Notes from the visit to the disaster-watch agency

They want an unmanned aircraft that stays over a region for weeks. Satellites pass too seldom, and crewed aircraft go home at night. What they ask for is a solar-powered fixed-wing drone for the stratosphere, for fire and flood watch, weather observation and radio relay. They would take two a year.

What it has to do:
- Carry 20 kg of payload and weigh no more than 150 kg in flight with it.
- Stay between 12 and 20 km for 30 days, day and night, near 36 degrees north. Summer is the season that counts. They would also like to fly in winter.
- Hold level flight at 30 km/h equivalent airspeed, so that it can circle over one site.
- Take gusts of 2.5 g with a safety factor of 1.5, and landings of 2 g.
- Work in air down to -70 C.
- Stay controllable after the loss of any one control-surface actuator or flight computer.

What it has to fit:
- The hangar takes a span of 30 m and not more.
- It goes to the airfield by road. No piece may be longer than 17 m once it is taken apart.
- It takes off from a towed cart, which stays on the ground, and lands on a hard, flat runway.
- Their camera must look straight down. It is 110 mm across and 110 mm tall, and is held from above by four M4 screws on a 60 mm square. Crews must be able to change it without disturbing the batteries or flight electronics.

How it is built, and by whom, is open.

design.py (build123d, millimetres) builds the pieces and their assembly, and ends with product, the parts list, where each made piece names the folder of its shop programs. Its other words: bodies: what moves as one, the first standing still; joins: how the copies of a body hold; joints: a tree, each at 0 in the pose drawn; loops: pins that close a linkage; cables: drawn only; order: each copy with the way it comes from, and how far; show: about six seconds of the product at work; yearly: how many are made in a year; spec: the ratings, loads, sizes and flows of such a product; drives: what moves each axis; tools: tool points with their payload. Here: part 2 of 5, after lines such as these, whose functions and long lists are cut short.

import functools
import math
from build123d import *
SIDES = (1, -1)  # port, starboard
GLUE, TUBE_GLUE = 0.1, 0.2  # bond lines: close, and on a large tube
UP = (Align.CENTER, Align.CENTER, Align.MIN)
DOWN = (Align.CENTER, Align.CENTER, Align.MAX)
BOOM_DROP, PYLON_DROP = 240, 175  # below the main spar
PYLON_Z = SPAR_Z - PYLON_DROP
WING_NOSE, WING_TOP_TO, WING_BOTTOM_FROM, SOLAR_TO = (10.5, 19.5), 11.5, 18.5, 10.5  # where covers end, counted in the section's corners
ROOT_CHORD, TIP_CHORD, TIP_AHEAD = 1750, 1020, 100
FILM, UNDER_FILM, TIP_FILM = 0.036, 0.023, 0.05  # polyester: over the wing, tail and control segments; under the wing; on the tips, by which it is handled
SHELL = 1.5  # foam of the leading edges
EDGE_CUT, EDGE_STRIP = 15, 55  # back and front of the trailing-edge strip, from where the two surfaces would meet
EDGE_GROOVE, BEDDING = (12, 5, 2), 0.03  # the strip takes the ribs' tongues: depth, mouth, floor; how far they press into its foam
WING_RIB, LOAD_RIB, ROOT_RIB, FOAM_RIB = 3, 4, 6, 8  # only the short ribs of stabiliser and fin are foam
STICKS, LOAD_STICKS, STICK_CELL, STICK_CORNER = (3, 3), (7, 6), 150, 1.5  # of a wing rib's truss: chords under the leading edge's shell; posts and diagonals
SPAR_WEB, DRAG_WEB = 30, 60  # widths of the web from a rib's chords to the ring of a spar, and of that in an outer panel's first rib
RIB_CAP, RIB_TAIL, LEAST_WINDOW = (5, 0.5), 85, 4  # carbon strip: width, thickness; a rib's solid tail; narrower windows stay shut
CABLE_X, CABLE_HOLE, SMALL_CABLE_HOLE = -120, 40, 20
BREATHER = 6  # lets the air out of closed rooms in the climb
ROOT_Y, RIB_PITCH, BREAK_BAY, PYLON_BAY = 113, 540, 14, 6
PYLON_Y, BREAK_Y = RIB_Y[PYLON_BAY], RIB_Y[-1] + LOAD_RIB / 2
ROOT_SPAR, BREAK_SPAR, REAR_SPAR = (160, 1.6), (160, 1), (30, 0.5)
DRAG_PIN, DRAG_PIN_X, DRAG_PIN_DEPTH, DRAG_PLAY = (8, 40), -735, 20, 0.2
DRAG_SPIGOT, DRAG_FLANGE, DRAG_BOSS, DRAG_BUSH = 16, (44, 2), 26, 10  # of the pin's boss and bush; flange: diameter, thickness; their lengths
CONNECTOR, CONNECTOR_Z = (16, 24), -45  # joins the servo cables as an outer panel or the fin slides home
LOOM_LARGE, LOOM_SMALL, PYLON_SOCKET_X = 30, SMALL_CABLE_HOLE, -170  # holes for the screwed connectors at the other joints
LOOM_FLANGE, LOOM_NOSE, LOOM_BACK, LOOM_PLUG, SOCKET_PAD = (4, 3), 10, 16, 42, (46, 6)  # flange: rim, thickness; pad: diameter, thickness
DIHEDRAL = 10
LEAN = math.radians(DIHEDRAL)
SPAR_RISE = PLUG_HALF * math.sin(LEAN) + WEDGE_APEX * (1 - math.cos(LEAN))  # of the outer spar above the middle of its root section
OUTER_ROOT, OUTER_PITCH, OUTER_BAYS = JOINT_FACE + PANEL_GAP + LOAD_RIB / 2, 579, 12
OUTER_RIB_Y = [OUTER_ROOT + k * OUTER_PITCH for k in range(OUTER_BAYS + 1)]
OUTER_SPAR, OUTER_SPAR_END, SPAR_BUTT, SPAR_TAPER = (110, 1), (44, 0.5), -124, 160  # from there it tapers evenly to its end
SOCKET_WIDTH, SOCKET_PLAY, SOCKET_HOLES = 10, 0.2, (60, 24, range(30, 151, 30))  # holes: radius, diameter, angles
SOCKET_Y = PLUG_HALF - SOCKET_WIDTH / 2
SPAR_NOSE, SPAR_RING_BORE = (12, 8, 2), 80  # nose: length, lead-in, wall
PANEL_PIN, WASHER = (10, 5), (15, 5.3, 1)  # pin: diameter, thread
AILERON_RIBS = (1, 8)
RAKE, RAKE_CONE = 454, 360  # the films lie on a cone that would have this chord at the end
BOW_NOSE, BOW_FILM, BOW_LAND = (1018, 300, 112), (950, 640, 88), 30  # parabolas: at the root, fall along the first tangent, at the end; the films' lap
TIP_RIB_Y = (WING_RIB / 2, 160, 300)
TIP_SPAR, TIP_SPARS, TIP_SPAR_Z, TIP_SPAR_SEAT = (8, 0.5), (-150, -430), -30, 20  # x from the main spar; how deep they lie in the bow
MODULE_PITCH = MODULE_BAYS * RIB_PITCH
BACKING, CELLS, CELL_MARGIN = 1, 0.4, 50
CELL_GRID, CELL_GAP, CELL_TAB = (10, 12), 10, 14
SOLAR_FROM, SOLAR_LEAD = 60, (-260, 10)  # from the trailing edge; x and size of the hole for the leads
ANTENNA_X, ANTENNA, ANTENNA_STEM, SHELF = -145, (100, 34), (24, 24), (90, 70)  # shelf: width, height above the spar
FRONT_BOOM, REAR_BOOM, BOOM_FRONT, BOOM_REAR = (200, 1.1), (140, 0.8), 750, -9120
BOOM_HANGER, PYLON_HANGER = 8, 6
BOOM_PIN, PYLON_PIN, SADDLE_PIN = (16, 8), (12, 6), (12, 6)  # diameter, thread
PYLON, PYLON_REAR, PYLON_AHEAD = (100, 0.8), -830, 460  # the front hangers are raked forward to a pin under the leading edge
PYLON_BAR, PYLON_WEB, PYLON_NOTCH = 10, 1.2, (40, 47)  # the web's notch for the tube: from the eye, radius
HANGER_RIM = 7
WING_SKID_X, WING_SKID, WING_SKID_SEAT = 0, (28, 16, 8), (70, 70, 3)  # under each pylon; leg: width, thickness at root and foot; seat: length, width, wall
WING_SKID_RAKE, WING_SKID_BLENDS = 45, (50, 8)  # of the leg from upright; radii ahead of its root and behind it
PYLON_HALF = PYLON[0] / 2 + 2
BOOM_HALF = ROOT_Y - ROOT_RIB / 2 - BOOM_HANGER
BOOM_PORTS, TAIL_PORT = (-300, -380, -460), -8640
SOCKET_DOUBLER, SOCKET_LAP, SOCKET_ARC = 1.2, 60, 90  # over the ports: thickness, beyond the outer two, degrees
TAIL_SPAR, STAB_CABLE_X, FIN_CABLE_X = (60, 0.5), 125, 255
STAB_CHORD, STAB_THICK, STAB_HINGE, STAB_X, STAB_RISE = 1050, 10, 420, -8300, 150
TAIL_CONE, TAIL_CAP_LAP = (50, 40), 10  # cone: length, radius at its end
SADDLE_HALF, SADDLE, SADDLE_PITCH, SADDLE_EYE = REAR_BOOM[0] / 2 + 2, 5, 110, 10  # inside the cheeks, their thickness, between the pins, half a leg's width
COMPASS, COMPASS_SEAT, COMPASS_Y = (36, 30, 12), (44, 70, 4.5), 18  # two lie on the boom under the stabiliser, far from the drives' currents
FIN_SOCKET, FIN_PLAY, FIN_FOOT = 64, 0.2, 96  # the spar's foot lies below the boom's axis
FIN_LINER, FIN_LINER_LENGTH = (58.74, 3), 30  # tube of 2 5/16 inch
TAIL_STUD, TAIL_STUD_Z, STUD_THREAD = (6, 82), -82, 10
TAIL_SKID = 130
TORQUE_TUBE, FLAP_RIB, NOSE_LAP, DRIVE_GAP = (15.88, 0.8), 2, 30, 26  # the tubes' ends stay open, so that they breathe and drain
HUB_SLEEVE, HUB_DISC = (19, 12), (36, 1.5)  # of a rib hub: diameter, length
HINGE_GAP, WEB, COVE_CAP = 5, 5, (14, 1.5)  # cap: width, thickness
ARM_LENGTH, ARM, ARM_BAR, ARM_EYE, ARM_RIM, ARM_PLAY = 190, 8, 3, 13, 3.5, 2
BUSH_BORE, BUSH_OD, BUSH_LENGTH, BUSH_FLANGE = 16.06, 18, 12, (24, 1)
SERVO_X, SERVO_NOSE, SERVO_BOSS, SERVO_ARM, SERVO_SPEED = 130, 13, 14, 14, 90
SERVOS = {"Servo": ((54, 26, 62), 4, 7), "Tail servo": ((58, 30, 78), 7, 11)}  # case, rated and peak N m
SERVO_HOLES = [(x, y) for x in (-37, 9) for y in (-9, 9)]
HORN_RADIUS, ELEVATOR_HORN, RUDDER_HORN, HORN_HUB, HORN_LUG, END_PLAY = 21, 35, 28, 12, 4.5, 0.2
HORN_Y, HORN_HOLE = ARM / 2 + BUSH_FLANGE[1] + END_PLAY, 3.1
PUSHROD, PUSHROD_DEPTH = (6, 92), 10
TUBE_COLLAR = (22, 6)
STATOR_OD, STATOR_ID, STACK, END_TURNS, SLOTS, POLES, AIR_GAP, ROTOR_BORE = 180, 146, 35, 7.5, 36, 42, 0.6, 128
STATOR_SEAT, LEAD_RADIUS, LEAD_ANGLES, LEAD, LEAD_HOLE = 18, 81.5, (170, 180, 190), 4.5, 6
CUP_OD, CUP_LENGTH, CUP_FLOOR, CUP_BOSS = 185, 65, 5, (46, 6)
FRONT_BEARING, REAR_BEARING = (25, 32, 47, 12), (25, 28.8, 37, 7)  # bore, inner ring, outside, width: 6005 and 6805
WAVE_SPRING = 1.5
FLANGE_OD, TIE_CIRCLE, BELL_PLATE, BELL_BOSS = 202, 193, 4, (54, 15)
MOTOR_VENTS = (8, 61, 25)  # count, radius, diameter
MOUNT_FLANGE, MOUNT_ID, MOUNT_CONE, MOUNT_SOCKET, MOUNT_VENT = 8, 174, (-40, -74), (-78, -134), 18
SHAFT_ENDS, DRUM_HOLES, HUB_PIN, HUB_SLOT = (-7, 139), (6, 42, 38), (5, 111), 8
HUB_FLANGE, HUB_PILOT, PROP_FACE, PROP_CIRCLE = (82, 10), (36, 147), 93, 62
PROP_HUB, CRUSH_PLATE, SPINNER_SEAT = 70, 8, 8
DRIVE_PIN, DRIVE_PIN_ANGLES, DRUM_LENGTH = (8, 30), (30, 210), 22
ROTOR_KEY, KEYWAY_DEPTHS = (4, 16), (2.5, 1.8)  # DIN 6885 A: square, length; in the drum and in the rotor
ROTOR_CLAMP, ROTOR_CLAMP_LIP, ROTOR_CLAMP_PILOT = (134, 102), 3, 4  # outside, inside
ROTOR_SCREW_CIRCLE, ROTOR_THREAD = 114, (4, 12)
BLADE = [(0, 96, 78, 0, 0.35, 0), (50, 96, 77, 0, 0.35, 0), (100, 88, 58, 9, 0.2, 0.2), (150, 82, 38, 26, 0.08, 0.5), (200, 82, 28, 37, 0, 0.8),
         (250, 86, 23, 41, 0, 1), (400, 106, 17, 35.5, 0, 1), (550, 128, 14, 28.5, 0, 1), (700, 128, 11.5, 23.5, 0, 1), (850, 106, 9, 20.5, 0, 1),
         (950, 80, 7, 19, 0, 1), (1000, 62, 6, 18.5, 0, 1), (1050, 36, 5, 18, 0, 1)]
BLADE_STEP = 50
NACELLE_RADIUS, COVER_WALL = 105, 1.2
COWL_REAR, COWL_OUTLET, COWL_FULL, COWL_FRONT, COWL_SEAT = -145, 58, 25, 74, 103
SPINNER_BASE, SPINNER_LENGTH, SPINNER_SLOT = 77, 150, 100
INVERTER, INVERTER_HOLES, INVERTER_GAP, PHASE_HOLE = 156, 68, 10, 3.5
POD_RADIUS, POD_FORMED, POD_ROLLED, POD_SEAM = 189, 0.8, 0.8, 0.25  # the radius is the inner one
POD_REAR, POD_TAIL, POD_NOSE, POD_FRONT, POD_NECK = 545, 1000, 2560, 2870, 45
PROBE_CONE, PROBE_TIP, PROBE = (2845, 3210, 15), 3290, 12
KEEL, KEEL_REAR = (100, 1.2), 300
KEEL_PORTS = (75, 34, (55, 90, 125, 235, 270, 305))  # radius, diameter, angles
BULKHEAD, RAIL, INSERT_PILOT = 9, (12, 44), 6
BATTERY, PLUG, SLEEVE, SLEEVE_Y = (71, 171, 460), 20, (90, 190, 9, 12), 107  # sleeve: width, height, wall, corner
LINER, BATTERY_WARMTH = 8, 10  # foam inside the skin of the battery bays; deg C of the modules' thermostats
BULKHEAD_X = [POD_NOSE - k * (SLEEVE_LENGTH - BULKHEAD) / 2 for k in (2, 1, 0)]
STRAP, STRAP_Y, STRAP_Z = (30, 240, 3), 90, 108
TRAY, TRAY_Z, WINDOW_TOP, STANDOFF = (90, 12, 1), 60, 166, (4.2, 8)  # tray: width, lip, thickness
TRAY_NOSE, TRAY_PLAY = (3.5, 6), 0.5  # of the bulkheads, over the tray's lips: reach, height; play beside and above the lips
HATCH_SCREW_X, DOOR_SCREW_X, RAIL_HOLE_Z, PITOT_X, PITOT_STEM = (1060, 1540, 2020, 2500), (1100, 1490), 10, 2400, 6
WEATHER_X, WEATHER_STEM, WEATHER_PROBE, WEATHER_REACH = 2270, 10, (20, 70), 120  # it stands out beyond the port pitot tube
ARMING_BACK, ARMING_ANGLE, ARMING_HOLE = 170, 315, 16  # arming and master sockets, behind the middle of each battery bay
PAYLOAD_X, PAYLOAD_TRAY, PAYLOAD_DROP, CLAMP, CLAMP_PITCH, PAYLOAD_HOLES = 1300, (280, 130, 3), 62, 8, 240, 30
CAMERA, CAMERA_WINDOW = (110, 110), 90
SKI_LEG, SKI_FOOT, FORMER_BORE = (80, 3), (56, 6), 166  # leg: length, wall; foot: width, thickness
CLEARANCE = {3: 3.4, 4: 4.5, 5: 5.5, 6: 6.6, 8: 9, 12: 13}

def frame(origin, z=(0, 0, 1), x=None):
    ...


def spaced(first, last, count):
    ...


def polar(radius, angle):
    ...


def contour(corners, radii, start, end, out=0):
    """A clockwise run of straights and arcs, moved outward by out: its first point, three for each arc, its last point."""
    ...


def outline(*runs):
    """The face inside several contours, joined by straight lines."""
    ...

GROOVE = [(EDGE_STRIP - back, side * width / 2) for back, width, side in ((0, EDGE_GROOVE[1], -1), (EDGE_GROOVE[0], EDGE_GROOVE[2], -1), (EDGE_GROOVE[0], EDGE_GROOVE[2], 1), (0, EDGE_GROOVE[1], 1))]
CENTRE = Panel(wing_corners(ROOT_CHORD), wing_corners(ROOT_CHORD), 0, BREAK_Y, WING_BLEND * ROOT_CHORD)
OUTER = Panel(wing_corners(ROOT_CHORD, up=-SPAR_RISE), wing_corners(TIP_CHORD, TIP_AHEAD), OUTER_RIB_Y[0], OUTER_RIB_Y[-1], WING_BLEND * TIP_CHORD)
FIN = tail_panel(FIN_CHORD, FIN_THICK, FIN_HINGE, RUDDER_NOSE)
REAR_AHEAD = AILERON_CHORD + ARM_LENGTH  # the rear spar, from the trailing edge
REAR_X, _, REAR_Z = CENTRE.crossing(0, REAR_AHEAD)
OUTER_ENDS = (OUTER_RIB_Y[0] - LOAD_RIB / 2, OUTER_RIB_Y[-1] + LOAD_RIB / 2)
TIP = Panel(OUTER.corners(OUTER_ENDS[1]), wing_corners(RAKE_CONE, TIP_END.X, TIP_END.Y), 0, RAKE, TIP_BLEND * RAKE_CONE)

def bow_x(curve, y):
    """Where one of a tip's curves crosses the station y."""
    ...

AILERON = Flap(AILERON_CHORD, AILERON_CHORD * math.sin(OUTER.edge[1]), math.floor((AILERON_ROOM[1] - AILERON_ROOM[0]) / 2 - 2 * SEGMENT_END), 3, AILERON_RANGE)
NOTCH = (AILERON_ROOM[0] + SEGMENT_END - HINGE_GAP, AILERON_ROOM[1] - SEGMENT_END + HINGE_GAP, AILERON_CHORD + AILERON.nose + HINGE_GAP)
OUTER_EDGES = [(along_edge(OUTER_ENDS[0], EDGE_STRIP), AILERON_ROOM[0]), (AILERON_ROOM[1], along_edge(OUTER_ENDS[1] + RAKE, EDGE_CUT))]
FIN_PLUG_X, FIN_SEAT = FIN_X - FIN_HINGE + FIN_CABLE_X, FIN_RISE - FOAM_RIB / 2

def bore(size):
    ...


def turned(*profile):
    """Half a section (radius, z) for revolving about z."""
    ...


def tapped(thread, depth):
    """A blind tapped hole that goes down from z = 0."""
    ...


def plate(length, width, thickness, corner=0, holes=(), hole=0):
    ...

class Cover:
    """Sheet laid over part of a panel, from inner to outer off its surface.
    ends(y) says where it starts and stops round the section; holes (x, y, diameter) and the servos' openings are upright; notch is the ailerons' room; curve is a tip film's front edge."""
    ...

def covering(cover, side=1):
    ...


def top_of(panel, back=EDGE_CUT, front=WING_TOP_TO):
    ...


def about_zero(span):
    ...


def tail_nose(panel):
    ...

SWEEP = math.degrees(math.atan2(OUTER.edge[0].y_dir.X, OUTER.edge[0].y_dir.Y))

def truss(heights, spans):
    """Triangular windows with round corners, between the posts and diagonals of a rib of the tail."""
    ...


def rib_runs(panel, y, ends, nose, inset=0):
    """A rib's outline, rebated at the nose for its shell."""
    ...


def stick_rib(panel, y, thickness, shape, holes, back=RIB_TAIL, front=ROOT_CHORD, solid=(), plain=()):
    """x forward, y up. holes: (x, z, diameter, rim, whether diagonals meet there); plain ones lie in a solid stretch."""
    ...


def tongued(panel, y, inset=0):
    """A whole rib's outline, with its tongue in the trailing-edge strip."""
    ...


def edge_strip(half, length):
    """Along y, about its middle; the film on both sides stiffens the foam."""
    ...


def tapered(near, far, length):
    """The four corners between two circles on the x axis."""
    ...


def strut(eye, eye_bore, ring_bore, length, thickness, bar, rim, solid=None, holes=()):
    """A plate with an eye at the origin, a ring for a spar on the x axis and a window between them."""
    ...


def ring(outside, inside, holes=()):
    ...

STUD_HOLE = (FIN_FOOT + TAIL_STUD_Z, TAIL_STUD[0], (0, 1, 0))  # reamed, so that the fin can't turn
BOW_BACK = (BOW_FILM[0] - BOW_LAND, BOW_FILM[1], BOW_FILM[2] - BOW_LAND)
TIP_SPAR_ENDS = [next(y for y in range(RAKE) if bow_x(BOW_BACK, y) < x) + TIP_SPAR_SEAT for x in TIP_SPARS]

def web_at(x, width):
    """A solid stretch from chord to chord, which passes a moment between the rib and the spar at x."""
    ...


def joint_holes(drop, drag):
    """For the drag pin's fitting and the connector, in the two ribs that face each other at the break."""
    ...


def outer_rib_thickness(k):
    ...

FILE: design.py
def outer_rib_tail(k):
    """How far ahead of the trailing edge a rib ends: short of an aileron, or at the strip."""
    return NOTCH[2] + WEB if AILERON_RIBS[0] < k < AILERON_RIBS[1] else EDGE_STRIP


def outer_spar_at(y):
    return OUTER_SPAR[0] + (OUTER_SPAR_END[0] - OUTER_SPAR[0]) * max(y - SPAR_TAPER, 0) / (OUTER_ENDS[1] - SPAR_TAPER)


def tip_spar_holes(y):
    return [(x, TIP_SPAR_Z, TIP_SPAR[0] + 2 * GLUE, STICKS[0], True) for x, end in zip(TIP_SPARS, TIP_SPAR_ENDS) if y < end - 2 * TIP_SPAR_SEAT]


def make_outer_rib(k):
    thickness, tail = outer_rib_thickness(k), outer_rib_tail(k)
    y, rear = OUTER_RIB_Y[k] + RIB_CAP[0] / 2, OUTER.crossing(OUTER_RIB_Y[k], REAR_AHEAD)  # cut to the section at the outer edge of its caps
    rim, inset = (STICKS[0], RIB_CAP[1]) if thickness == WING_RIB else (HANGER_RIM, 0)
    holes = [(0, 0, round(outer_spar_at(OUTER_RIB_Y[k] - thickness / 2) + 2 * GLUE, 1), rim, True)]
    holes += tip_spar_holes(0) if k == OUTER_BAYS else [(CABLE_X, 0, SMALL_CABLE_HOLE, STICKS[1], True)]
    webs = [web_at(0, SPAR_WEB if k else DRAG_WEB)]  # the first rib takes the whole panel's twist to the drag pin
    if k <= AILERON_RIBS[1]:
        holes.append((rear.X, rear.Z, REAR_SPAR[0] + 2 * GLUE + thickness * OUTER.edge[0].y_dir.X, rim, True))
    if AILERON_RIBS[0] <= k <= AILERON_RIBS[1]:
        webs.append(web_at(rear.X, SPAR_WEB))  # the hinge arms twist the rear spar
    if k == 0:
        holes += joint_holes(SPAR_RISE, TUBE_GLUE)
    if tail == EDGE_STRIP:
        return stick_rib(OUTER, y, thickness, tongued(OUTER, y, inset), holes, solid=webs)
    shape = outline(*rib_runs(OUTER, y, OUTER.ahead(y, tail), WING_NOSE, inset))
    return stick_rib(OUTER, y, thickness, shape, holes, tail + LOAD_STICKS[1], solid=webs)


def cap_run(k, up, out):
    """Along the top or the underside of a rib, from its tail to the leading edge's shell. k: an outer rib's number, or None in the centre wing."""
    panel, y, tail = (CENTRE, 0, EDGE_STRIP) if k is None else (OUTER, OUTER_RIB_Y[k] + RIB_CAP[0] / 2, outer_rib_tail(k))
    ends = panel.ahead(y, tail + RIB_CAP[1])
    return panel.run(y, *((ends[0], WING_NOSE[0] - 0.005) if up > 0 else (WING_NOSE[1] + 0.005, ends[1])), out)


def make_rib_cap(k, up):
    """Carbon strip, sprung on to the truss. x forward, y up."""
    with BuildPart() as part:
        extrude(outline(cap_run(k, up, 0), cap_run(k, up, -RIB_CAP[1])[::-1]), amount=RIB_CAP[0] / 2, both=True)
    return part.part


CAP_SIDES = {1: "top", -1: "bottom"}
RIB_CAPS = {f"Centre {word} cap" if k is None else f"Outer {word} cap {k + 1}": (k, up) for k in (None, *range(1, OUTER_BAYS)) for up, word in CAP_SIDES.items()}


def make_centre_trailing_edge():
    return edge_strip(CENTRE.edge[1], BREAK_Y / 2)


def make_outer_trailing_edge(k):
    return edge_strip(OUTER.edge[1], math.floor(OUTER_EDGES[k][1] - OUTER_EDGES[k][0]))


def revolved(profile):
    return turned(*profile[0], *reversed(profile[1]))


SOCKET_RADIUS, SOCKET_OFFSET = bore(BREAK_SPAR) / 2 - TUBE_GLUE, SOCKET_Y * math.tan(LEAN)


def make_spar_socket():
    """Its bore is off centre and slants by the dihedral. Two are bonded in the centre spar on one mandrel, the inner one turned over, and the outer spar slides into them"""
    radius, diameter, angles = SOCKET_HOLES
    with BuildPart() as part:
        Cylinder(SOCKET_RADIUS, SOCKET_WIDTH)
        with circled(radius, angles):
            Hole(diameter / 2)
        with Locations(Location((0, -SOCKET_OFFSET, 0), (DIHEDRAL, 0, 0))):
            Cylinder((OUTER_SPAR[0] + SOCKET_PLAY) / 2, OUTER_SPAR[0], mode=Mode.SUBTRACT)
    return part.part


def make_spar_nose():
    """Leads the outer spar into its sockets; z = 0 is the spar's butt"""
    (length, lead, wall), outside, inside = SPAR_NOSE, OUTER_SPAR[0] / 2 - TUBE_GLUE, bore(OUTER_SPAR) / 2 - TUBE_GLUE
    with BuildPart() as part:
        revolve(turned((outside - lead, -length), (outside, -1), (outside, 0), (inside, 0), (inside, lead - 0.5), (inside - 0.5, lead), (inside - wall, lead), (inside - wall, 0),
                       (outside - lead - wall, -length)), Axis.Z)
    return part.part


def drag_profile(length):
    """Outside of the drag pin's boss or bush, as (radius, z) from the face that lies flush with its rib."""
    spigot, (flange, thickness) = DRAG_SPIGOT / 2, DRAG_FLANGE
    return [(spigot - 0.3, 0), (spigot, 0.3), (spigot, LOAD_RIB), (flange / 2, LOAD_RIB), (flange / 2, LOAD_RIB + thickness), (spigot, LOAD_RIB + thickness), (spigot, length)]


def make_drag_boss():
    """Holds the drag pin in a blind hole, and spreads its load over the rib"""
    hole = (DRAG_PIN[0] + GLUE) / 2
    with BuildPart() as part:
        revolve(turned(*drag_profile(DRAG_BOSS), (0, DRAG_BOSS), (0, DRAG_PIN_DEPTH + 0.6 * hole), (hole, DRAG_PIN_DEPTH), (hole, 0)), Axis.Z)
    return part.part


DRAG_BORE = [((DRAG_PIN[0] + DRAG_PLAY) / 2 + lead, z) for lead, z in ((2, 0), (0, 2), (0, DRAG_BUSH))]


def make_drag_bush():
    """Its funnel leads the pin in. It is bonded with the panel in place, at its incidence"""
    with BuildPart() as part:
        revolve(revolved((drag_profile(DRAG_BUSH), DRAG_BORE)), Axis.Z)
    return part.part


def make_wing_skid():
    """Bonded under each pylon, it keeps the wing level on the ground. Its leg trails and springs, so that the sagging wing's weight stays on the spar; z = 0 is the pylon's axis"""
    (leg, root, foot), (length, width, wall), pylon = WING_SKID, WING_SKID_SEAT, PYLON[0] / 2 + TUBE_GLUE
    under = -pylon - wall
    reach = (PYLON_Z + under + (root - foot) / 2) / math.cos(math.radians(WING_SKID_RAKE))
    with BuildPart() as part:
        Cylinder(pylon + wall, length, rotation=(0, 90, 0))
        Box(length, width, PYLON_Z, align=DOWN, mode=Mode.INTERSECT)
        with BuildSketch(Plane.XZ) as side:
            with Locations(Location((root / 2, under + root / 2), -90 - WING_SKID_RAKE)):
                Polygon(*tapered(root / 2, foot / 2, reach), align=None)
                with Locations((reach, 0)):
                    Circle(foot / 2)
            with Locations((0, under)):
                Rectangle(length, root, align=(Align.CENTER, Align.MIN))
            for k, radius in zip((-2, 1), WING_SKID_BLENDS):
                fillet(side.vertices().filter_by_position(Axis.Y, under - GLUE, under + GLUE).sort_by(Axis.X)[k], radius)
        extrude(amount=leg / 2, both=True)
        Cylinder(pylon, length, rotation=(0, 90, 0), mode=Mode.SUBTRACT)
    return part.part


def make_end_plug(size):
    """Closes a tube's end, but for a breather"""
    with BuildPart() as part:
        Cylinder(bore(size) / 2 - GLUE / 2, FOAM_RIB, align=DOWN)
        Hole(BREATHER / 2)
    return part.part


def make_spar_ring():
    """Keeps the outer spar round in a socket"""
    return ring(OUTER_SPAR, SPAR_RING_BORE)


def make_tip_rib(k):
    y = TIP_RIB_Y[k] + WING_RIB / 2  # cut to the smaller of its two faces
    return stick_rib(TIP, y, WING_RIB, tongued(TIP, y), tip_spar_holes(y), front=math.floor(bow_x(BOW_BACK, y)))


def bow_section(y):
    """A land under each film, and a round nose between them."""
    back, edge, nose = (bow_x(curve, y) for curve in (BOW_BACK, BOW_FILM, BOW_NOSE))
    (back_low, back_high), (low, high) = TIP.skin(y, back), TIP.skin(y, edge)
    level = low + (high - low) * (0.2 + 0.2 * y / RAKE)  # of the nose
    points = [Vector(x, y, z) for x, z in ((back, back_high), (edge, high), (nose, level), (edge, low), (back, back_low))]
    edges = [Edge.make_line(points[0], points[1])]
    for land, shoulder in ((points[0], points[1]), (points[4], points[3])):
        onward = shoulder + (shoulder - land) * (0.5 * (nose - edge) / BOW_LAND)
        edges.append(Edge.make_bezier(shoulder, onward, Vector(nose, y, level + 0.5 * (onward.Z - level)), points[2]))
    return Wire([*edges, Edge.make_line(points[3], points[4]), Edge.make_line(points[4], points[0])])


@functools.cache
def bow_body():
    return Solid.make_loft([bow_section(y) for y in spaced(0, RAKE, 13)])


def make_tip_bow(side):
    """The curved leading edge of a raked tip, drilled for its two spars."""
    seat = TIP_SPAR[0] / 2 + GLUE
    with BuildPart() as part:
        add(bow_body())
        for x, end in zip(TIP_SPARS, TIP_SPAR_ENDS):
            with Locations(frame((x, end, TIP_SPAR_Z), (0, 1, 0))):
                add(Solid.revolve(turned((0, -2 * TIP_SPAR_SEAT), (seat, -2 * TIP_SPAR_SEAT), (seat, 0), (0, 0.6 * seat)), 360, Axis.Z), mode=Mode.SUBTRACT)
        if side < 0:
            mirror(about=Plane.XZ, mode=Mode.REPLACE)
    return part.part


def make_solar_module():
    """Flexible cells, linked by tabs."""
    half = MODULE_PITCH / 2 - CELL_MARGIN
    sheet = Cover(CENTRE, (-half, half), top_of(CENTRE, SOLAR_FROM + 10, SOLAR_TO - 0.04), FILM + BACKING, FILM + BACKING + CELLS)
    run = CENTRE.run(0, *sheet.ends(0))
    rows, columns = spaced(run[0].X, run[-1].X, CELL_GRID[0] + 1), spaced(-half, half, CELL_GRID[1] + 1)
    with BuildPart() as part:
        add(covering(sheet))
        with BuildSketch():
            with Locations(*[(x, y) for x in rows[1:-1] for y in columns[1:-1]]):
                Rectangle(rows[1] - rows[0] - CELL_TAB, CELL_GAP)
                Rectangle(CELL_GAP, columns[1] - columns[0] - CELL_TAB)
        extrude(amount=ROOT_CHORD / 10, both=True, mode=Mode.SUBTRACT)
    return part.part


def make_antenna_shelf():
    return plate(SHELF[0], 2 * ROOT_Y - ROOT_RIB, LOAD_RIB, holes=[(0, 0)], hole=CLEARANCE[12])


HANGERS = {  # spar, from the eye to it, thickness, bars, screw
    "Boom front hanger": (ROOT_SPAR, BOOM_DROP, BOOM_HANGER, BOOM_HANGER, BOOM_PIN[1]),
    "Boom rear hanger": (REAR_SPAR, BOOM_DROP + REAR_Z, BOOM_HANGER, BOOM_HANGER, BOOM_PIN[1]),
    "Pylon front hanger": (ROOT_SPAR, math.hypot(PYLON_AHEAD, PYLON_DROP), PYLON_HANGER, PYLON_BAR, PYLON_PIN[1]),
    "Pylon rear hanger": (REAR_SPAR, PYLON_DROP + REAR_Z, PYLON_HANGER, PYLON_HANGER, PYLON_PIN[1]),
}


def make_hanger(name):
    spar, length, thickness, bar, screw = HANGERS[name]
    return strut(screw + HANGER_RIM, CLEARANCE[screw], spar[0] + 2 * TUBE_GLUE, length, thickness, bar, HANGER_RIM)


def hanger_edge(name):
    """The ends of one straight edge, from the eye to the ring."""
    spar, length, _, _, screw = HANGERS[name]
    return [Vector(corner) for corner in tapered(screw + HANGER_RIM, spar[0] / 2 + TUBE_GLUE + HANGER_RIM, length)[:1:-1]]


def make_pylon_web():
    """Bonded on the upper edges of the two front hangers, it keeps them from swaying sideways"""
    (eye, spar), (start, radius) = hanger_edge("Pylon front hanger"), PYLON_NOTCH
    with BuildPart() as part:
        with BuildSketch():
            Rectangle(round((spar - eye).length) - start, 2 * (PYLON_HALF + PYLON_HANGER - TUBE_GLUE), align=(Align.MIN, Align.CENTER))
            Circle(radius, mode=Mode.SUBTRACT)
        extrude(amount=PYLON_WEB)
    return part.part


def cross_pin(size, half):
    diameter, thread = size
    with BuildPart() as part:
        Cylinder(diameter / 2, 2 * half)
        chamfer(part.edges().filter_by(GeomType.CIRCLE), 0.5)
        with Locations(*[frame((0, 0, side * half), (0, 0, side)) for side in SIDES]):
            add(tapped(thread, 2.5 * thread), mode=Mode.SUBTRACT)
    return part.part


def make_boom_pin():
    return cross_pin(BOOM_PIN, BOOM_HALF)


def make_pylon_pin():
    return cross_pin(PYLON_PIN, PYLON_HALF)


def make_saddle_pin():
    return cross_pin(SADDLE_PIN, SADDLE_HALF)


def make_panel_pin():
    """Keeps an outer panel in. It is longer than the spar is thick, so that its washers bear on the pin and not on the thin wall."""
    return cross_pin(PANEL_PIN, BREAK_SPAR[0] / 2 + GLUE)


def make_socket_pad():
    """A flat seat for a connector on the boom's doubler; z = 0 is the seat."""
    (diameter, thickness), boom = SOCKET_PAD, FRONT_BOOM[0] / 2 + GLUE + SOCKET_DOUBLER
    with BuildPart() as part:
        Cylinder(diameter / 2, 2 * thickness, align=DOWN)
        with Locations((0, 0, -thickness - boom)):
            Cylinder(boom + GLUE, 2 * diameter, rotation=(0, 90, 0), mode=Mode.SUBTRACT)
        Hole(LOOM_LARGE / 2)
    return part.part


def make_compass_seat():
    """Hollowed for the boom; z = 0 is the seat."""
    (length, width, thickness), boom = COMPASS_SEAT, REAR_BOOM[0] / 2
    with BuildPart() as part:
        Box(length, width, thickness + 8, align=DOWN)
        with Locations((0, 0, -thickness - boom)):
            Cylinder(boom + GLUE, 2 * length, rotation=(0, 90, 0), mode=Mode.SUBTRACT)
    return part.part

def make_stud(size):
    """A plain shank with a thread at each end."""
    with BuildPart() as part:
        Cylinder(size[0] / 2, size[1])
        chamfer(part.edges().filter_by(GeomType.CIRCLE), 0.5)
    return part.part


# ---------------------------------------------------------------- boom and tail

def make_saddle():
    """One of two cheeks: its ring is bonded on the stabiliser's spar, and its legs are screwed to two pins in the boom. x forward, y up"""
    spar, eyes = TAIL_SPAR[0] / 2 + TUBE_GLUE, [Vector(side * SADDLE_PITCH / 2, -STAB_RISE) for side in SIDES]
    with BuildPart() as part:
        with BuildSketch() as cheek:
            for eye in eyes:
                SlotCenterPoint(eye / 2, eye, 2 * SADDLE_EYE)
            fillet(cheek.vertices().sort_by_distance((0, -spar))[0], SADDLE_EYE)
            Circle(spar + HANGER_RIM)
            fillet(cheek.vertices().filter_by_position(Axis.Y, -spar - HANGER_RIM, -SADDLE_EYE), SADDLE_EYE)
            Circle(spar, mode=Mode.SUBTRACT)
            with Locations(*eyes):
                Circle(CLEARANCE[SADDLE_PIN[1]] / 2, mode=Mode.SUBTRACT)
        extrude(amount=SADDLE / 2, both=True)
    return part.part


def fin_socket_profile():
    """Outside and bore, as (radius, z) from the foot."""
    outside, inside, length = FIN_SOCKET / 2, (TAIL_SPAR[0] + FIN_PLAY) / 2, FIN_FOOT + FIN_SEAT
    return [(outside - 0.5, 0), (outside, 0.5), (outside, length)], [(inside, 0), (inside, length - 1), (inside + 1, length)]


def make_fin_socket():
    """Bonded through both walls of the tail sleeve. Below them the stud's nuts nip it on the fin's spar, which a liner backs"""
    with BuildPart() as part:
        revolve(revolved(fin_socket_profile()), Axis.Z)
        with Locations(frame((0, 0, STUD_HOLE[0]), STUD_HOLE[2])):
            Cylinder(STUD_HOLE[1] / 2, 2 * FIN_SOCKET, mode=Mode.SUBTRACT)
    return part.part


def make_tail_cap():
    """A fairing that carries nothing. It laps over the tail sleeve's end at x = 0, so that the cold draws it tighter."""
    (cone, tip), radius = TAIL_CONE, SADDLE_HALF + TUBE_GLUE
    with BuildPart() as part:
        with BuildSketch():
            Polygon((-cone, BREATHER / 2), (COVER_WALL - cone, BREATHER / 2), (COVER_WALL - cone, tip - COVER_WALL), (0, radius - COVER_WALL), (0, radius),
                    (TAIL_CAP_LAP, radius), (TAIL_CAP_LAP, radius + COVER_WALL), (-COVER_WALL, radius + COVER_WALL), (-cone, tip), align=None)
        revolve(axis=Axis.X)
    return part.part


def make_tail_skid():
    """Plugs into the liner in the foot of the fin's spar; z = 0 is the boom's axis."""
    plug, dome, top, wall = bore(FIN_LINER) / 2 - TUBE_GLUE, FIN_SOCKET / 2, FIN_LINER_LENGTH - FIN_FOOT, 3
    with BuildPart() as part:
        with BuildSketch(Plane.XZ):
            with BuildLine():
                Polyline((plug - wall, top), (plug - 1, top), (plug, top - 1), (plug, -FIN_FOOT), (dome, -FIN_FOOT), (dome, dome - TAIL_SKID))
                RadiusArc((dome, dome - TAIL_SKID), (0, -TAIL_SKID), dome)
                Line((0, -TAIL_SKID), (0, dome - TAIL_SKID - plug + wall))
                RadiusArc((plug - wall, dome - TAIL_SKID), (0, dome - TAIL_SKID - plug + wall), plug - wall)
                Line((plug - wall, dome - TAIL_SKID), (plug - wall, top))
            make_face()
        revolve(axis=Axis.Z)
        with Locations((0, 0, TAIL_STUD_Z)):
            Cylinder(CLEARANCE[TAIL_STUD[0]] / 2, 4 * plug, rotation=(90, 0, 0), mode=Mode.SUBTRACT)
    return part.part


def tail_rib(panel, thickness, holes, spans):
    start = WEB / (panel.root[1].X - panel.root[0].X)
    shape, windows = outline(*rib_runs(panel, 0, (start, panel.last - start), tail_nose(panel))), truss(lambda x: panel.heights(0, x), spans)
    with BuildPart() as part:
        with BuildSketch():
            add(shape)
            for x, z, diameter in ((ARM_LENGTH, 0, TAIL_SPAR[0] + 2 * GLUE), *holes):
                with Locations((x, z)):
                    Circle(diameter / 2, mode=Mode.SUBTRACT)
            if windows:
                add(windows, mode=Mode.SUBTRACT)
        extrude(amount=thickness / 2, both=True)
    return part.part


def make_tail_rib(panel, closed=False):
    """The closed ones end the surface."""
    if closed:
        return tail_rib(panel, FOAM_RIB, [], [])
    return tail_rib(panel, FOAM_RIB, [(x, 0, SMALL_CABLE_HOLE) for x in (STAB_CABLE_X, FIN_CABLE_X)], [(FIN_CABLE_X + 18, panel.root[6].X - 10)])


def make_fin_root_rib():
    """Stands on the fin's socket, and carries the rudders' plug."""
    return tail_rib(FIN, LOAD_RIB, [(FIN_CABLE_X, 0, CONNECTOR[0] + 2 * GLUE)], [(FIN_CABLE_X + 18, FIN.root[6].X - 10)])


# ---------------------------------------------------------------- control segments

def make_flap_rib(flap, closed=True):
    lap, end = flap.side(NOSE_LAP), flap.side(flap.back_to(EDGE_STRIP - BEDDING))
    shape = outline([end, lap], flap.nose_run(-SHELL), [Vector(lap.X, -lap.Y), Vector(end.X, -end.Y)], *[[Vector(x - BEDDING - flap.chord, z)] for x, z in GROOVE])
    slope = math.tan(flap.half)
    windows = [] if closed else truss(lambda x: (-(x + flap.chord) * slope, (x + flap.chord) * slope), [(300 - flap.chord, -NOSE_LAP)])
    with BuildPart() as part:
        with BuildSketch():
            add(shape)
            Circle(TORQUE_TUBE[0] / 2 + GLUE, mode=Mode.SUBTRACT)
            if windows:
                add(windows, mode=Mode.SUBTRACT)
            else:
                with Locations((-2 * NOSE_LAP, 0)):
                    Circle(BREATHER / 2, mode=Mode.SUBTRACT)
        extrude(amount=FLAP_RIB / 2, both=True)
    return part.part


def rib_hub_profile():
    """Outside and bore, as (radius, z) from the rib's face."""
    (sleeve, length), (disc, thickness), inside = HUB_SLEEVE, HUB_DISC, TORQUE_TUBE[0] / 2 + GLUE / 2
    return [(disc / 2, 0), (disc / 2, thickness), (sleeve / 2, thickness), (sleeve / 2, length)], [(inside + 0.3, 0), (inside, 0.3), (inside, length)]


def make_rib_hub():
    """Bonded on the torque tube and against a rib, it spreads the torque over the plywood."""
    with BuildPart() as part:
        revolve(revolved(rib_hub_profile()), Axis.Z)
    return part.part


def make_flap_nose(flap):
    with BuildPart() as part:
        extrude(Plane.XZ * outline(flap.nose_run(0), flap.nose_run(-SHELL)[::-1]), amount=flap.bay / 2, both=True)
    return part.part


def make_flap_edge(flap):
    return edge_strip(flap.half, flap.length)


def make_flap_film(flap):
    return plate(round(flap.back_to(EDGE_CUT), 1), flap.length, FILM)


def make_cove_web(cove):
    """Closes the fixed surface ahead of its segments, in one length from end rib to end rib. Hinge arms and servo go in through its windows."""
    near, far = -ARM / 2 - SERVOS[cove.flap.servo][0][2] - ARM_PLAY, DRIVE_GAP + ARM_PLAY
    with BuildPart() as part:
        with BuildSketch():
            Rectangle(cove.length, math.floor(20 * (cove.half - COVE_CAP[1] / math.cos(cove.slope))) / 10)
            for y in cove.segments:
                with Locations(*[(y - cove.middle + side * cove.flap.arm_y, 0) for side in SIDES]):
                    Rectangle(ARM + ARM_PLAY, cove.ring + ARM_PLAY, mode=Mode.SUBTRACT)
                with Locations((y - cove.middle + (near + far) / 2, 0)):
                    RectangleRounded(far - near, max(cove.ring, 2 * cove.flap.horn + PUSHROD[0]) + ARM_PLAY, ARM_PLAY, mode=Mode.SUBTRACT)
        extrude(amount=WEB)
    return part.part


def make_cove_cap(cove):
    """Lies on the web's edge and against the ribs' ends, and bears the film's pull"""
    overhang = (COVE_CAP[0] - WEB) * math.tan(math.radians(SWEEP))  # it clears the swept wing's end rib
    overhang += (RIB_CAP[0] - WING_RIB) / 2 * (cove.flap is AILERON)  # and that rib's caps
    return plate(COVE_CAP[0], math.floor(cove.length - 2 * overhang), COVE_CAP[1])


def make_hinge_arm(spar):
    return strut(ARM_EYE, BUSH_OD, spar[0] + 2 * GLUE, ARM_LENGTH, ARM, ARM_BAR, ARM_RIM)


def make_servo_bracket(spar):
    """The middle hinge arm, which also carries the servo."""
    holes = [(SERVO_X, 0, SERVO_BOSS + 2), (SERVO_X - 22, 0, 18), *((SERVO_X + x, y, CLEARANCE[3]) for x, y in SERVO_HOLES)]
    return strut(ARM_EYE, BUSH_OD, spar[0] + 2 * GLUE, ARM_LENGTH, ARM, ARM_BAR + 1, ARM_RIM, SERVO_X - 44, holes)


def make_horn(radius):
    """The lug lies on the x axis; the cross pin goes through the hub along y."""
    with BuildPart() as part:
        with BuildSketch():
            Circle(HORN_HUB)
            Polygon(*tapered(HORN_HUB, HORN_LUG, radius), align=None)
            with Locations((radius, 0)):
                Circle(HORN_LUG)
                Circle(HORN_HOLE / 2, mode=Mode.SUBTRACT)
            Circle(TORQUE_TUBE[0] / 2 + GLUE / 2, mode=Mode.SUBTRACT)
        extrude(amount=ARM / 2, both=True)
        Cylinder(3 / 2, 4 * HORN_HUB, rotation=(90, 0, 0), mode=Mode.SUBTRACT)
    return part.part


def make_tube_collar():
    with BuildPart() as part:
        Cylinder(TUBE_COLLAR[0] / 2, TUBE_COLLAR[1], align=UP)
        Cylinder(TORQUE_TUBE[0] / 2 + GLUE / 2, TUBE_COLLAR[1], align=UP, mode=Mode.SUBTRACT)
        chamfer(part.edges().filter_by(GeomType.CIRCLE), 0.3)
    return part.part


def make_pushrod():
    with BuildPart() as part:
        Cylinder(PUSHROD[0] / 2, PUSHROD[1])
        chamfer(part.edges().filter_by(GeomType.CIRCLE), 0.3)
        with Locations(*[frame((0, 0, side * PUSHROD[1] / 2), (0, 0, side)) for side in SIDES]):
            add(tapped(3, PUSHROD_DEPTH), mode=Mode.SUBTRACT)
    return part.part


# ---------------------------------------------------------------- propeller drive

# At -70 C aluminium closes on steel by 0.1 percent: the seats are wide by about that much, and the rings bonded or clamped
JOURNAL = FRONT_BEARING[0] / 2 - 0.01
ROTOR_SEAT = (STATOR_SEAT - 2, STATOR_SEAT + STACK + 2)
DRUM_END = ROTOR_SEAT[0] + DRUM_LENGTH
REAR_SEAT = CUP_FLOOR - REAR_BEARING[3]
FRONT_SEAT, FRONT_BORE, REAR_BORE = CUP_LENGTH + FRONT_BEARING[3], FRONT_BEARING[2] / 2 + 0.02, REAR_BEARING[2] / 2 + 0.015
STATOR_BORE, SHOULDER = STATOR_OD / 2 + 0.025, STATOR_OD / 2 - 2
TIE_ANGLES, COWL_ANGLES, INVERTER_ANGLES, PROP_ANGLES = range(30, 360, 60), range(0, 360, 120), range(45, 360, 90), range(0, 360, 60)
VENT_ANGLES = [(k + 0.5) * 360 / MOTOR_VENTS[0] for k in range(MOTOR_VENTS[0])]
PROP_FRONT, DRIVE_PIN_DEPTH = PROP_FACE + PROP_HUB, DRIVE_PIN[1] - HUB_FLANGE[1] + 2

# Outside and bore of each turned piece, as (radius, z) from back to front
CUP = ([(CUP_BOSS[0] / 2 - 0.5, -CUP_BOSS[1]), (CUP_BOSS[0] / 2, 0.5 - CUP_BOSS[1]), (CUP_BOSS[0] / 2, 0), (CUP_OD / 2 - 0.5, 0), (CUP_OD / 2, 0.5), (CUP_OD / 2, CUP_LENGTH)],
       [(15, -CUP_BOSS[1]), (15, REAR_SEAT - WAVE_SPRING), (REAR_BORE, REAR_SEAT - WAVE_SPRING), (REAR_BORE, CUP_FLOOR - 0.5),
        (REAR_BEARING[2] / 2 + 0.5, CUP_FLOOR), (SHOULDER, CUP_FLOOR), (SHOULDER, STATOR_SEAT), (STATOR_BORE, STATOR_SEAT), (STATOR_BORE, CUP_LENGTH - 0.5), (STATOR_BORE + 0.5, CUP_LENGTH)])
BELL = ([(STATOR_OD / 2 - 0.5, CUP_LENGTH - 3), (STATOR_OD / 2, CUP_LENGTH - 2.5), (STATOR_OD / 2, CUP_LENGTH), (FLANGE_OD / 2, CUP_LENGTH), (FLANGE_OD / 2, CUP_LENGTH + BELL_PLATE),
         (BELL_BOSS[0] / 2, CUP_LENGTH + BELL_PLATE), (BELL_BOSS[0] / 2, CUP_LENGTH + BELL_BOSS[1] - 0.5), (BELL_BOSS[0] / 2 - 0.5, CUP_LENGTH + BELL_BOSS[1])],
        [(SHOULDER, CUP_LENGTH - 3), (SHOULDER, CUP_LENGTH), (FRONT_BEARING[2] / 2 + 0.5, CUP_LENGTH), (FRONT_BORE, CUP_LENGTH + 0.5), (FRONT_BORE, FRONT_SEAT),
         (21, FRONT_SEAT), (21, CUP_LENGTH + BELL_BOSS[1])])
SOCKET = PYLON[0] / 2 + GLUE
MOUNT = ([(SOCKET + 2, MOUNT_SOCKET[1]), (SOCKET + 2, MOUNT_CONE[1] - 2), (MOUNT_ID / 2 + 2, MOUNT_CONE[0] - 1), (MOUNT_ID / 2 + 2, -MOUNT_FLANGE), (FLANGE_OD / 2, -MOUNT_FLANGE), (FLANGE_OD / 2, 3)],
         [(SOCKET + 0.5, MOUNT_SOCKET[1]), (SOCKET, MOUNT_SOCKET[1] + 0.5), (SOCKET, MOUNT_SOCKET[0]), (SOCKET - 2, MOUNT_SOCKET[0]), (SOCKET - 2, MOUNT_CONE[1] - 2),
          (MOUNT_ID / 2, MOUNT_CONE[0]), (MOUNT_ID / 2, 0), (CUP_OD / 2 + 0.05, 0), (CUP_OD / 2 + 0.05, 2.5), (CUP_OD / 2 + 0.55, 3)])
DRUM = ROTOR_BORE / 2 + 0.04  # the rotor is shrunk on to centre it; the fit lets go in the cold, so a key drives it and a ring clamps it to the shoulder
KEY_SEAT, KEY_Z = DRUM - KEYWAY_DEPTHS[0], ROTOR_SEAT[0] + DRUM_LENGTH / 2
SPOKE_ANGLES = [(k + 0.5) * 360 / DRUM_HOLES[0] for k in range(DRUM_HOLES[0])]
CLAMP_PILOT, CLAMP_BACK, CLAMP_FRONT = ROTOR_BORE / 2 - 0.15, ROTOR_SEAT[1] - ROTOR_CLAMP_PILOT, ROTOR_SEAT[1] + ROTOR_CLAMP_LIP
CLAMP_RING = ([(CLAMP_PILOT - 0.5, CLAMP_BACK), (CLAMP_PILOT, CLAMP_BACK + 0.5), (CLAMP_PILOT, ROTOR_SEAT[1]), (ROTOR_CLAMP[0] / 2, ROTOR_SEAT[1]), (ROTOR_CLAMP[0] / 2, CLAMP_FRONT)],
              [(ROTOR_CLAMP[1] / 2, CLAMP_BACK), (ROTOR_CLAMP[1] / 2, CLAMP_FRONT)])
SHAFT = [(10, SHAFT_ENDS[0]), (10, REAR_SEAT - 1), (JOURNAL - 0.5, REAR_SEAT - 1), (JOURNAL, REAR_SEAT - 0.5), (JOURNAL, CUP_FLOOR), (14, CUP_FLOOR), (14, ROTOR_SEAT[0] - 3),
         (DRUM + 2, ROTOR_SEAT[0] - 3), (DRUM + 2, ROTOR_SEAT[0]), (DRUM, ROTOR_SEAT[0]), (DRUM, DRUM_END - 0.5), (DRUM - 0.5, DRUM_END), (15.5, DRUM_END),
         (15.5, CUP_LENGTH), (JOURNAL, CUP_LENGTH), (JOURNAL, SHAFT_ENDS[1] - 1), (JOURNAL - 1, SHAFT_ENDS[1])]
SHAFT_THREAD, MAGNET = (8, 16), (6, 3)
HUB = ([(15.5, FRONT_SEAT), (15.5, PROP_FACE - HUB_FLANGE[1]), (HUB_FLANGE[0] / 2, PROP_FACE - HUB_FLANGE[1]), (HUB_FLANGE[0] / 2, PROP_FACE), (HUB_PILOT[0] / 2, PROP_FACE),
        (HUB_PILOT[0] / 2, HUB_PILOT[1] - 1), (HUB_PILOT[0] / 2 - 1, HUB_PILOT[1])],
       [(JOURNAL + 0.5, FRONT_SEAT), (JOURNAL + 0.01, FRONT_SEAT + 0.5), (JOURNAL + 0.01, SHAFT_ENDS[1] + 2), (CLEARANCE[8] / 2, SHAFT_ENDS[1] + 2), (CLEARANCE[8] / 2, HUB_PILOT[1])])


def circled(radius, angles):
    return Locations(*[polar(radius, angle) for angle in angles])


def radial(radius, angle, z):
    return frame((*polar(radius, angle), z), (*polar(1, angle), 0))


def make_motor_cup():
    with BuildPart() as part:
        revolve(revolved(CUP), Axis.Z)
        for radius, angles, diameter in ((MOTOR_VENTS[1], VENT_ANGLES, MOTOR_VENTS[2]), (LEAD_RADIUS, LEAD_ANGLES, LEAD_HOLE), (INVERTER_HOLES, INVERTER_ANGLES, 3)):
            with circled(radius, angles):
                Cylinder(diameter / 2, CUP_FLOOR, align=UP, mode=Mode.SUBTRACT)
    return part.part


def make_motor_bell():
    with BuildPart() as part:
        revolve(revolved(BELL), Axis.Z)
        for radius, angles, diameter in ((MOTOR_VENTS[1], VENT_ANGLES, MOTOR_VENTS[2]), (TIE_CIRCLE / 2, TIE_ANGLES, CLEARANCE[4])):
            with circled(radius, angles):
                Hole(diameter / 2)
    return part.part


def make_motor_mount():
    with BuildPart() as part:
        revolve(revolved(MOUNT), Axis.Z)
        with circled(TIE_CIRCLE / 2, TIE_ANGLES):
            Hole(4 / 2)
        with Locations(*[radial(FLANGE_OD / 2, angle, -MOUNT_FLANGE / 2) for angle in COWL_ANGLES]):
            Cylinder(3 / 2, 16, align=DOWN, mode=Mode.SUBTRACT)
        with Locations(*[radial(MOUNT_ID / 2, angle, (MOUNT_CONE[0] - MOUNT_FLANGE) / 2) for angle in PROP_ANGLES]):  # cooling air leaves here
            Cylinder(MOUNT_VENT / 2, 10, mode=Mode.SUBTRACT)
    return part.part


def make_motor_shaft():
    with BuildPart() as part:
        revolve(turned((0, SHAFT_ENDS[0]), *SHAFT, (0, SHAFT_ENDS[1])), Axis.Z)
        with PolarLocations(DRUM_HOLES[1], DRUM_HOLES[0]):
            Hole(DRUM_HOLES[2] / 2)
        with Locations((0, 0, SHAFT_ENDS[1])):
            add(tapped(*SHAFT_THREAD), mode=Mode.SUBTRACT)
        with Locations((0, 0, SHAFT_ENDS[0])):
            Cylinder(MAGNET[0] / 2 + GLUE / 2, MAGNET[1], align=UP, mode=Mode.SUBTRACT)
        with Locations(radial(0, 90, HUB_PIN[1])):
            Hole(HUB_PIN[0] / 2)
        with BuildSketch(Plane.XZ.offset(-KEY_SEAT)):  # the keyway lies over a spoke
            with Locations((0, KEY_Z)):
                SlotOverall(ROTOR_KEY[1], ROTOR_KEY[0], rotation=90)
        extrude(amount=-ROTOR_KEY[0], mode=Mode.SUBTRACT)
        with Locations((0, 0, DRUM_END)):
            with circled(ROTOR_SCREW_CIRCLE / 2, SPOKE_ANGLES):
                add(tapped(*ROTOR_THREAD), mode=Mode.SUBTRACT)
    return part.part


def make_rotor_clamp_ring():
    """Its lip bears on the rotor's iron, clear of the magnets. The screws are tightened crosswise to 1 N m, with threadlocker"""
    with BuildPart() as part:
        revolve(revolved(CLAMP_RING), Axis.Z)
        with circled(ROTOR_SCREW_CIRCLE / 2, SPOKE_ANGLES):
            Hole(CLEARANCE[ROTOR_THREAD[0]] / 2)
    return part.part


def make_propeller_hub():
    """The screw in the shaft's end draws it against the bearing; the shaft's pin drives it by a slot, and leaves that place free."""
    with BuildPart() as part:
        revolve(revolved(HUB), Axis.Z)
        for angles, diameter in ((PROP_ANGLES, 6), (DRIVE_PIN_ANGLES, DRIVE_PIN[0])):
            with circled(PROP_CIRCLE / 2, angles):
                Hole(diameter / 2)
        with BuildSketch(Plane.XZ):
            with Locations((0, HUB_PIN[1])):
                SlotOverall(HUB_SLOT, HUB_PIN[0] + GLUE / 2, rotation=90)
        extrude(amount=HUB_PILOT[0], both=True, mode=Mode.SUBTRACT)
    return part.part


def blade_row(radius):
    """The blade's sizes at any radius, on a smooth curve through the table."""
    k = max(i for i, row in enumerate(BLADE[:-1]) if row[0] <= radius)
    a, b = BLADE[k], BLADE[k + 1]
    step, t = b[0] - a[0], (radius - a[0]) / (b[0] - a[0])
    slopes = [[(v - u) / (q[0] - p[0]) * (i > 1) for u, v in zip(p, q)] for i in (k, k + 1) for p, q in [(BLADE[max(i - 1, 0)], BLADE[min(i + 1, len(BLADE) - 1)])]]
    return [(1 + 2 * t) * (1 - t) ** 2 * u + t * (1 - t) ** 2 * step * p + t * t * (3 - 2 * t) * v + t * t * (t - 1) * step * q for u, v, p, q in zip(a, b, *slopes)]


def blade_section(x):
    _, chord, thickness, angle, square, foil = blade_row(abs(x))
    side, points = math.copysign(1, x), []
    cos, sin = polar(1, side * angle)
    for k in range(17):
        c, s = polar(1, k * 22.5)
        u = chord / 2 * c * (1 + square * s * s)
        v = thickness / 2 * s * (1 + square * c * c) * (1 + 0.35 * foil * side * c) + 0.025 * foil * chord * (s * s - 0.3)
        points.append((x, u * cos - v * sin, u * sin + v * cos))
    return Wire([Edge.make_spline(half, parameters=list(range(9))) for half in (points[:9], points[8:])])


@functools.cache
def blade_body():
    return Solid.make_loft([blade_section(x) for x in range(-BLADE[-1][0], BLADE[-1][0] + 1, BLADE_STEP)])


def make_propeller():
    """Two blades in one, along x: carbon skins over foam, with a solid boss."""
    with BuildPart() as part:
        add(blade_body())
        Box(3 * BLADE[-1][0], 3 * PROP_HUB, PROP_HUB, mode=Mode.INTERSECT)
        Cylinder(HUB_PILOT[0] / 2 + GLUE, 2 * PROP_HUB, mode=Mode.SUBTRACT)
        with circled(PROP_CIRCLE / 2, PROP_ANGLES):
            Cylinder(CLEARANCE[6] / 2, 2 * PROP_HUB, mode=Mode.SUBTRACT)
        with Locations((0, 0, -PROP_HUB / 2)):
            with circled(PROP_CIRCLE / 2, DRIVE_PIN_ANGLES):
                Cylinder(DRIVE_PIN[0] / 2 + GLUE, DRIVE_PIN_DEPTH, align=UP, mode=Mode.SUBTRACT)
    return part.part


def make_crush_plate():
    with BuildPart() as part:
        with BuildSketch():
            Circle(HUB_FLANGE[0] / 2)
            Circle(5 / 2, mode=Mode.SUBTRACT)
            with circled(PROP_CIRCLE / 2, PROP_ANGLES):
                Circle(CLEARANCE[6] / 2, mode=Mode.SUBTRACT)
        extrude(amount=CRUSH_PLATE)
    return part.part


def make_spinner():
    seat, tip = PROP_FRONT + CRUSH_PLATE, SPINNER_BASE + SPINNER_LENGTH
    with BuildPart() as part:
        with BuildSketch(Plane.XZ):
            with BuildLine():
                inner, outer = [[EllipticalCenterArc((0, SPINNER_BASE), NACELLE_RADIUS - 1 - inset, SPINNER_LENGTH - inset, start_angle=angle, arc_size=18) for angle in range(0, 90, 18)]
                                for inset in (COVER_WALL, 0)]
                Line(inner[0] @ 0, outer[0] @ 0)
                Line(inner[-1] @ 1, outer[-1] @ 1)
            make_face()
            Polygon((0, seat), (16, seat), (16, seat + 4), (7, seat + 14), (7, tip - 1), (0, tip - 1), align=None)  # post for the screw
            Polygon((0, seat), (CLEARANCE[5] / 2, seat), (CLEARANCE[5] / 2, seat + SPINNER_SEAT), (5, seat + SPINNER_SEAT), (5, tip + 1), (0, tip + 1), align=None, mode=Mode.SUBTRACT)
        revolve(axis=Axis.Z)
        with BuildSketch(Plane.YZ):  # openings for the blades
            with Locations((0, PROP_FRONT + 2)):
                RectangleRounded(SPINNER_SLOT, SPINNER_LENGTH, 10, align=(Align.CENTER, Align.MAX))
        extrude(amount=2 * NACELLE_RADIUS, both=True, mode=Mode.SUBTRACT)
    return part.part


def make_cowl():
    """Air enters behind the spinner and leaves round the pylon."""
    sweep = math.degrees(math.acos(COWL_OUTLET / NACELLE_RADIUS))
    length = (COWL_FULL - COWL_REAR) / math.sin(math.radians(sweep))
    with BuildPart() as part:
        with BuildSketch(Plane.XZ):
            with BuildLine():
                ends = []
                for inset in (0, COVER_WALL):
                    Line((NACELLE_RADIUS - inset, COWL_FRONT), (NACELLE_RADIUS - inset, COWL_FULL))
                    ends.append([EllipticalCenterArc((0, COWL_FULL), NACELLE_RADIUS - inset, length - inset, start_angle=-k * sweep / 5, arc_size=-sweep / 5) for k in range(5)][-1] @ 1)
                Line((NACELLE_RADIUS, COWL_FRONT), (NACELLE_RADIUS - COVER_WALL, COWL_FRONT))
                Line(*ends)
            make_face()
        revolve(axis=Axis.Z)
        with Locations(*[radial(COWL_SEAT, angle, -MOUNT_FLANGE / 2) for angle in COWL_ANGLES]):
            Cylinder(6, COWL_SEAT - FLANGE_OD / 2, align=DOWN)
            Cylinder(3.5, 5, align=UP, mode=Mode.SUBTRACT)
            Cylinder(CLEARANCE[3] / 2, 40, mode=Mode.SUBTRACT)
    return part.part


# ---------------------------------------------------------------- pod

# The inner surface of the two ends, as (x, radius) with a radius at each corner
BOOM_LAND = FRONT_BOOM[0] / 2 + 0.2
POD_ENDS = {"tail": ([Vector(POD_REAR - 10, BOOM_LAND), Vector(POD_REAR + 18, BOOM_LAND), Vector(POD_REAR + 245, POD_RADIUS), Vector(POD_TAIL + 10, POD_RADIUS)],
                     [0, 30, 1080, 0], (POD_REAR, POD_TAIL)),
            "nose": ([Vector(POD_NOSE - 10, POD_RADIUS), Vector(POD_NOSE + 115, POD_RADIUS), Vector(POD_NOSE + 235, 125), Vector(POD_NOSE + 275, POD_NECK), Vector(POD_FRONT + 10, POD_NECK)],
                     [0, 400, 105, 30, 0], (POD_NOSE, POD_FRONT))}


def make_pod_end(name):
    corners, radii, (rear, front) = POD_ENDS[name]
    inside, outside = (contour(corners, radii, 0, len(corners) - 1, out) for out in (0, POD_FORMED))
    with BuildPart() as part:
        revolve(outline(outside, inside[::-1]), Axis.X, 180)
        with Locations(((rear + front) / 2, 0, POD_SEAM)):
            Box(front - rear, 3 * POD_RADIUS, 2 * POD_RADIUS, align=UP, mode=Mode.INTERSECT)
    return part.part


class Barrel:
    """A rolled sheet about the boom's axis. start is its first edge's angle from port over the top; holes are (x, angle, diameter)."""

    def __init__(self, span, start, holes=(), radius=POD_RADIUS, thickness=POD_ROLLED):
        self.rear, self.length = span[0] + POD_SEAM, span[1] - span[0] - 2 * POD_SEAM
        self.start, self.angle, self.holes, self.radius, self.thickness = start, 180 - 2 * (start % 180), holes, radius, thickness


RAIL_ANGLE = math.degrees(math.asin(RAIL_HOLE_Z / POD_RADIUS))
HATCH_ANGLES, DOOR_ANGLES = (RAIL_ANGLE, 180 - RAIL_ANGLE), (360 - RAIL_ANGLE, 180 + RAIL_ANGLE)
SEAM_ANGLE, LINER_ANGLE = math.degrees(POD_SEAM / POD_RADIUS), math.degrees((RAIL[1] / 2 + 1) / (POD_RADIUS - LINER))
BAY_X, BAY = [(a + b) / 2 for a, b in zip(BULKHEAD_X, BULKHEAD_X[1:])], about_zero((BULKHEAD_X[0] + BULKHEAD + 2, BULKHEAD_X[1]))
BARRELS = {  # the skins are birch plywood, which keeps its length in the cold as the rails do
    "Hatch": Barrel((POD_TAIL, POD_NOSE), SEAM_ANGLE, [(x, angle, CLEARANCE[4]) for x in HATCH_SCREW_X for angle in HATCH_ANGLES]),
    "Payload door": Barrel((POD_TAIL, BULKHEAD_X[0]), 180 + SEAM_ANGLE, [(PAYLOAD_X, 270, CAMERA_WINDOW), *((x, angle, CLEARANCE[4]) for x in DOOR_SCREW_X for angle in DOOR_ANGLES)]),
    "Belly": Barrel((BULKHEAD_X[0], POD_NOSE), 180 + SEAM_ANGLE, [(BULKHEAD_X[1], 270, CLEARANCE[3]), *((x - ARMING_BACK, ARMING_ANGLE, ARMING_HOLE + 0.2) for x in BAY_X),
                                                                 *((PITOT_X, angle, PITOT_STEM + 0.4) for angle in DOOR_ANGLES), (WEATHER_X, DOOR_ANGLES[0], WEATHER_STEM + 0.4)]),
    "Hatch liner": Barrel(BAY, LINER_ANGLE, [], POD_RADIUS - LINER, LINER),
    "Belly liner": Barrel(BAY, 180 + LINER_ANGLE, [(-ARMING_BACK, ARMING_ANGLE, ARMING_HOLE + 1)], POD_RADIUS - LINER, LINER),
    "Socket doubler": Barrel((BOOM_PORTS[-1] - SOCKET_LAP, BOOM_PORTS[0] + SOCKET_LAP), 90 - SOCKET_ARC / 2, [(x, 90, LOOM_LARGE) for x in BOOM_PORTS], FRONT_BOOM[0] / 2 + GLUE, SOCKET_DOUBLER)}


def on_pod(x, angle, radius=POD_RADIUS):
    return frame((x, *polar(radius, angle)), (0, *polar(1, angle)), (1, 0, 0))


def make_barrel(name):
    """Hatch, payload door, belly and their liners, and the doubler that carries the boom's tension past its ports."""
    barrel = BARRELS[name]
    with BuildPart() as part:
        with BuildSketch(Plane.YZ.offset(barrel.rear)):
            with BuildLine():
                inner, outer = [CenterArc((0, 0), barrel.radius + out, barrel.start, barrel.angle) for out in (0, barrel.thickness)]
                Line(inner @ 0, outer @ 0)
                Line(inner @ 1, outer @ 1)
            make_face()
        extrude(amount=barrel.length)
        for x, angle, diameter in barrel.holes:
            with Locations(on_pod(x, angle, barrel.radius)):
                Cylinder(diameter / 2, 40, mode=Mode.SUBTRACT)
    return part.part


def make_probe_cone():
    rear, front, tip = PROBE_CONE
    neck = POD_NECK - 0.2
    with BuildPart() as part:
        with BuildSketch():
            Polygon((rear, neck - 1.2), (POD_FRONT, neck - 1.2), (front - 40, tip + 2), (front - 40, PROBE / 2 + GLUE), (front, PROBE / 2 + GLUE), (front, tip),
                    (POD_FRONT, neck), (rear, neck), align=None)
        revolve(axis=Axis.X)
    return part.part


def make_keel_ring():
    radius, diameter, angles = KEEL_PORTS
    return ring(FRONT_BOOM, KEEL[0] + 2 * TUBE_GLUE, [(*polar(radius, angle), diameter) for angle in angles])


def make_boom_former():
    """Keeps the boom round under a ski leg"""
    return ring(FRONT_BOOM, FORMER_BORE)

def make_bulkhead(batteries=True):
    """x to port, y up."""
    with BuildPart() as part:
        with BuildSketch():
            Circle(POD_RADIUS)
            Circle(KEEL[0] / 2 + TUBE_GLUE, mode=Mode.SUBTRACT)
            for side in SIDES:
                with Locations((side * POD_RADIUS, 0)):
                    Rectangle(2 * RAIL[0], RAIL[1] + 2 * GLUE, mode=Mode.SUBTRACT)
                with Locations((side * SLEEVE_Y, 0)):
                    RectangleRounded(SLEEVE[0] + 2 * GLUE, SLEEVE[1] + 2 * GLUE, SLEEVE[3] + GLUE, mode=Mode.SUBTRACT)
                if batteries:
                    with Locations(*[(side * STRAP_Y, up * STRAP_Z) for up in SIDES]):
                        Circle(INSERT_PILOT / 2, mode=Mode.SUBTRACT)
            with Locations((0, TRAY_Z)):
                RectangleRounded(TRAY[0] + 2 * TRAY_PLAY, WINDOW_TOP - TRAY_Z, 2, align=(Align.CENTER, Align.MIN), mode=Mode.SUBTRACT)
            with Locations(*[(side * (TRAY[0] / 2 + TRAY_PLAY), TRAY_Z + TRAY[1] + TRAY_PLAY) for side in SIDES]):  # the tray slides under these noses
                RectangleRounded(2 * TRAY_NOSE[0], TRAY_NOSE[1], 1, align=(Align.CENTER, Align.MIN))
            with Locations((0, -TRAY_Z - 6)):
                RectangleRounded(TRAY[0], 90, 15, align=(Align.CENTER, Align.MAX), mode=Mode.SUBTRACT)
        extrude(amount=BULKHEAD / 2, both=True)
        if batteries:
            with Locations(frame((0, -POD_RADIUS, 0), (0, 1, 0))):  # pilot hole for the nose skid
                Cylinder(2.2 / 2, 2 * 20, mode=Mode.SUBTRACT)
    return part.part
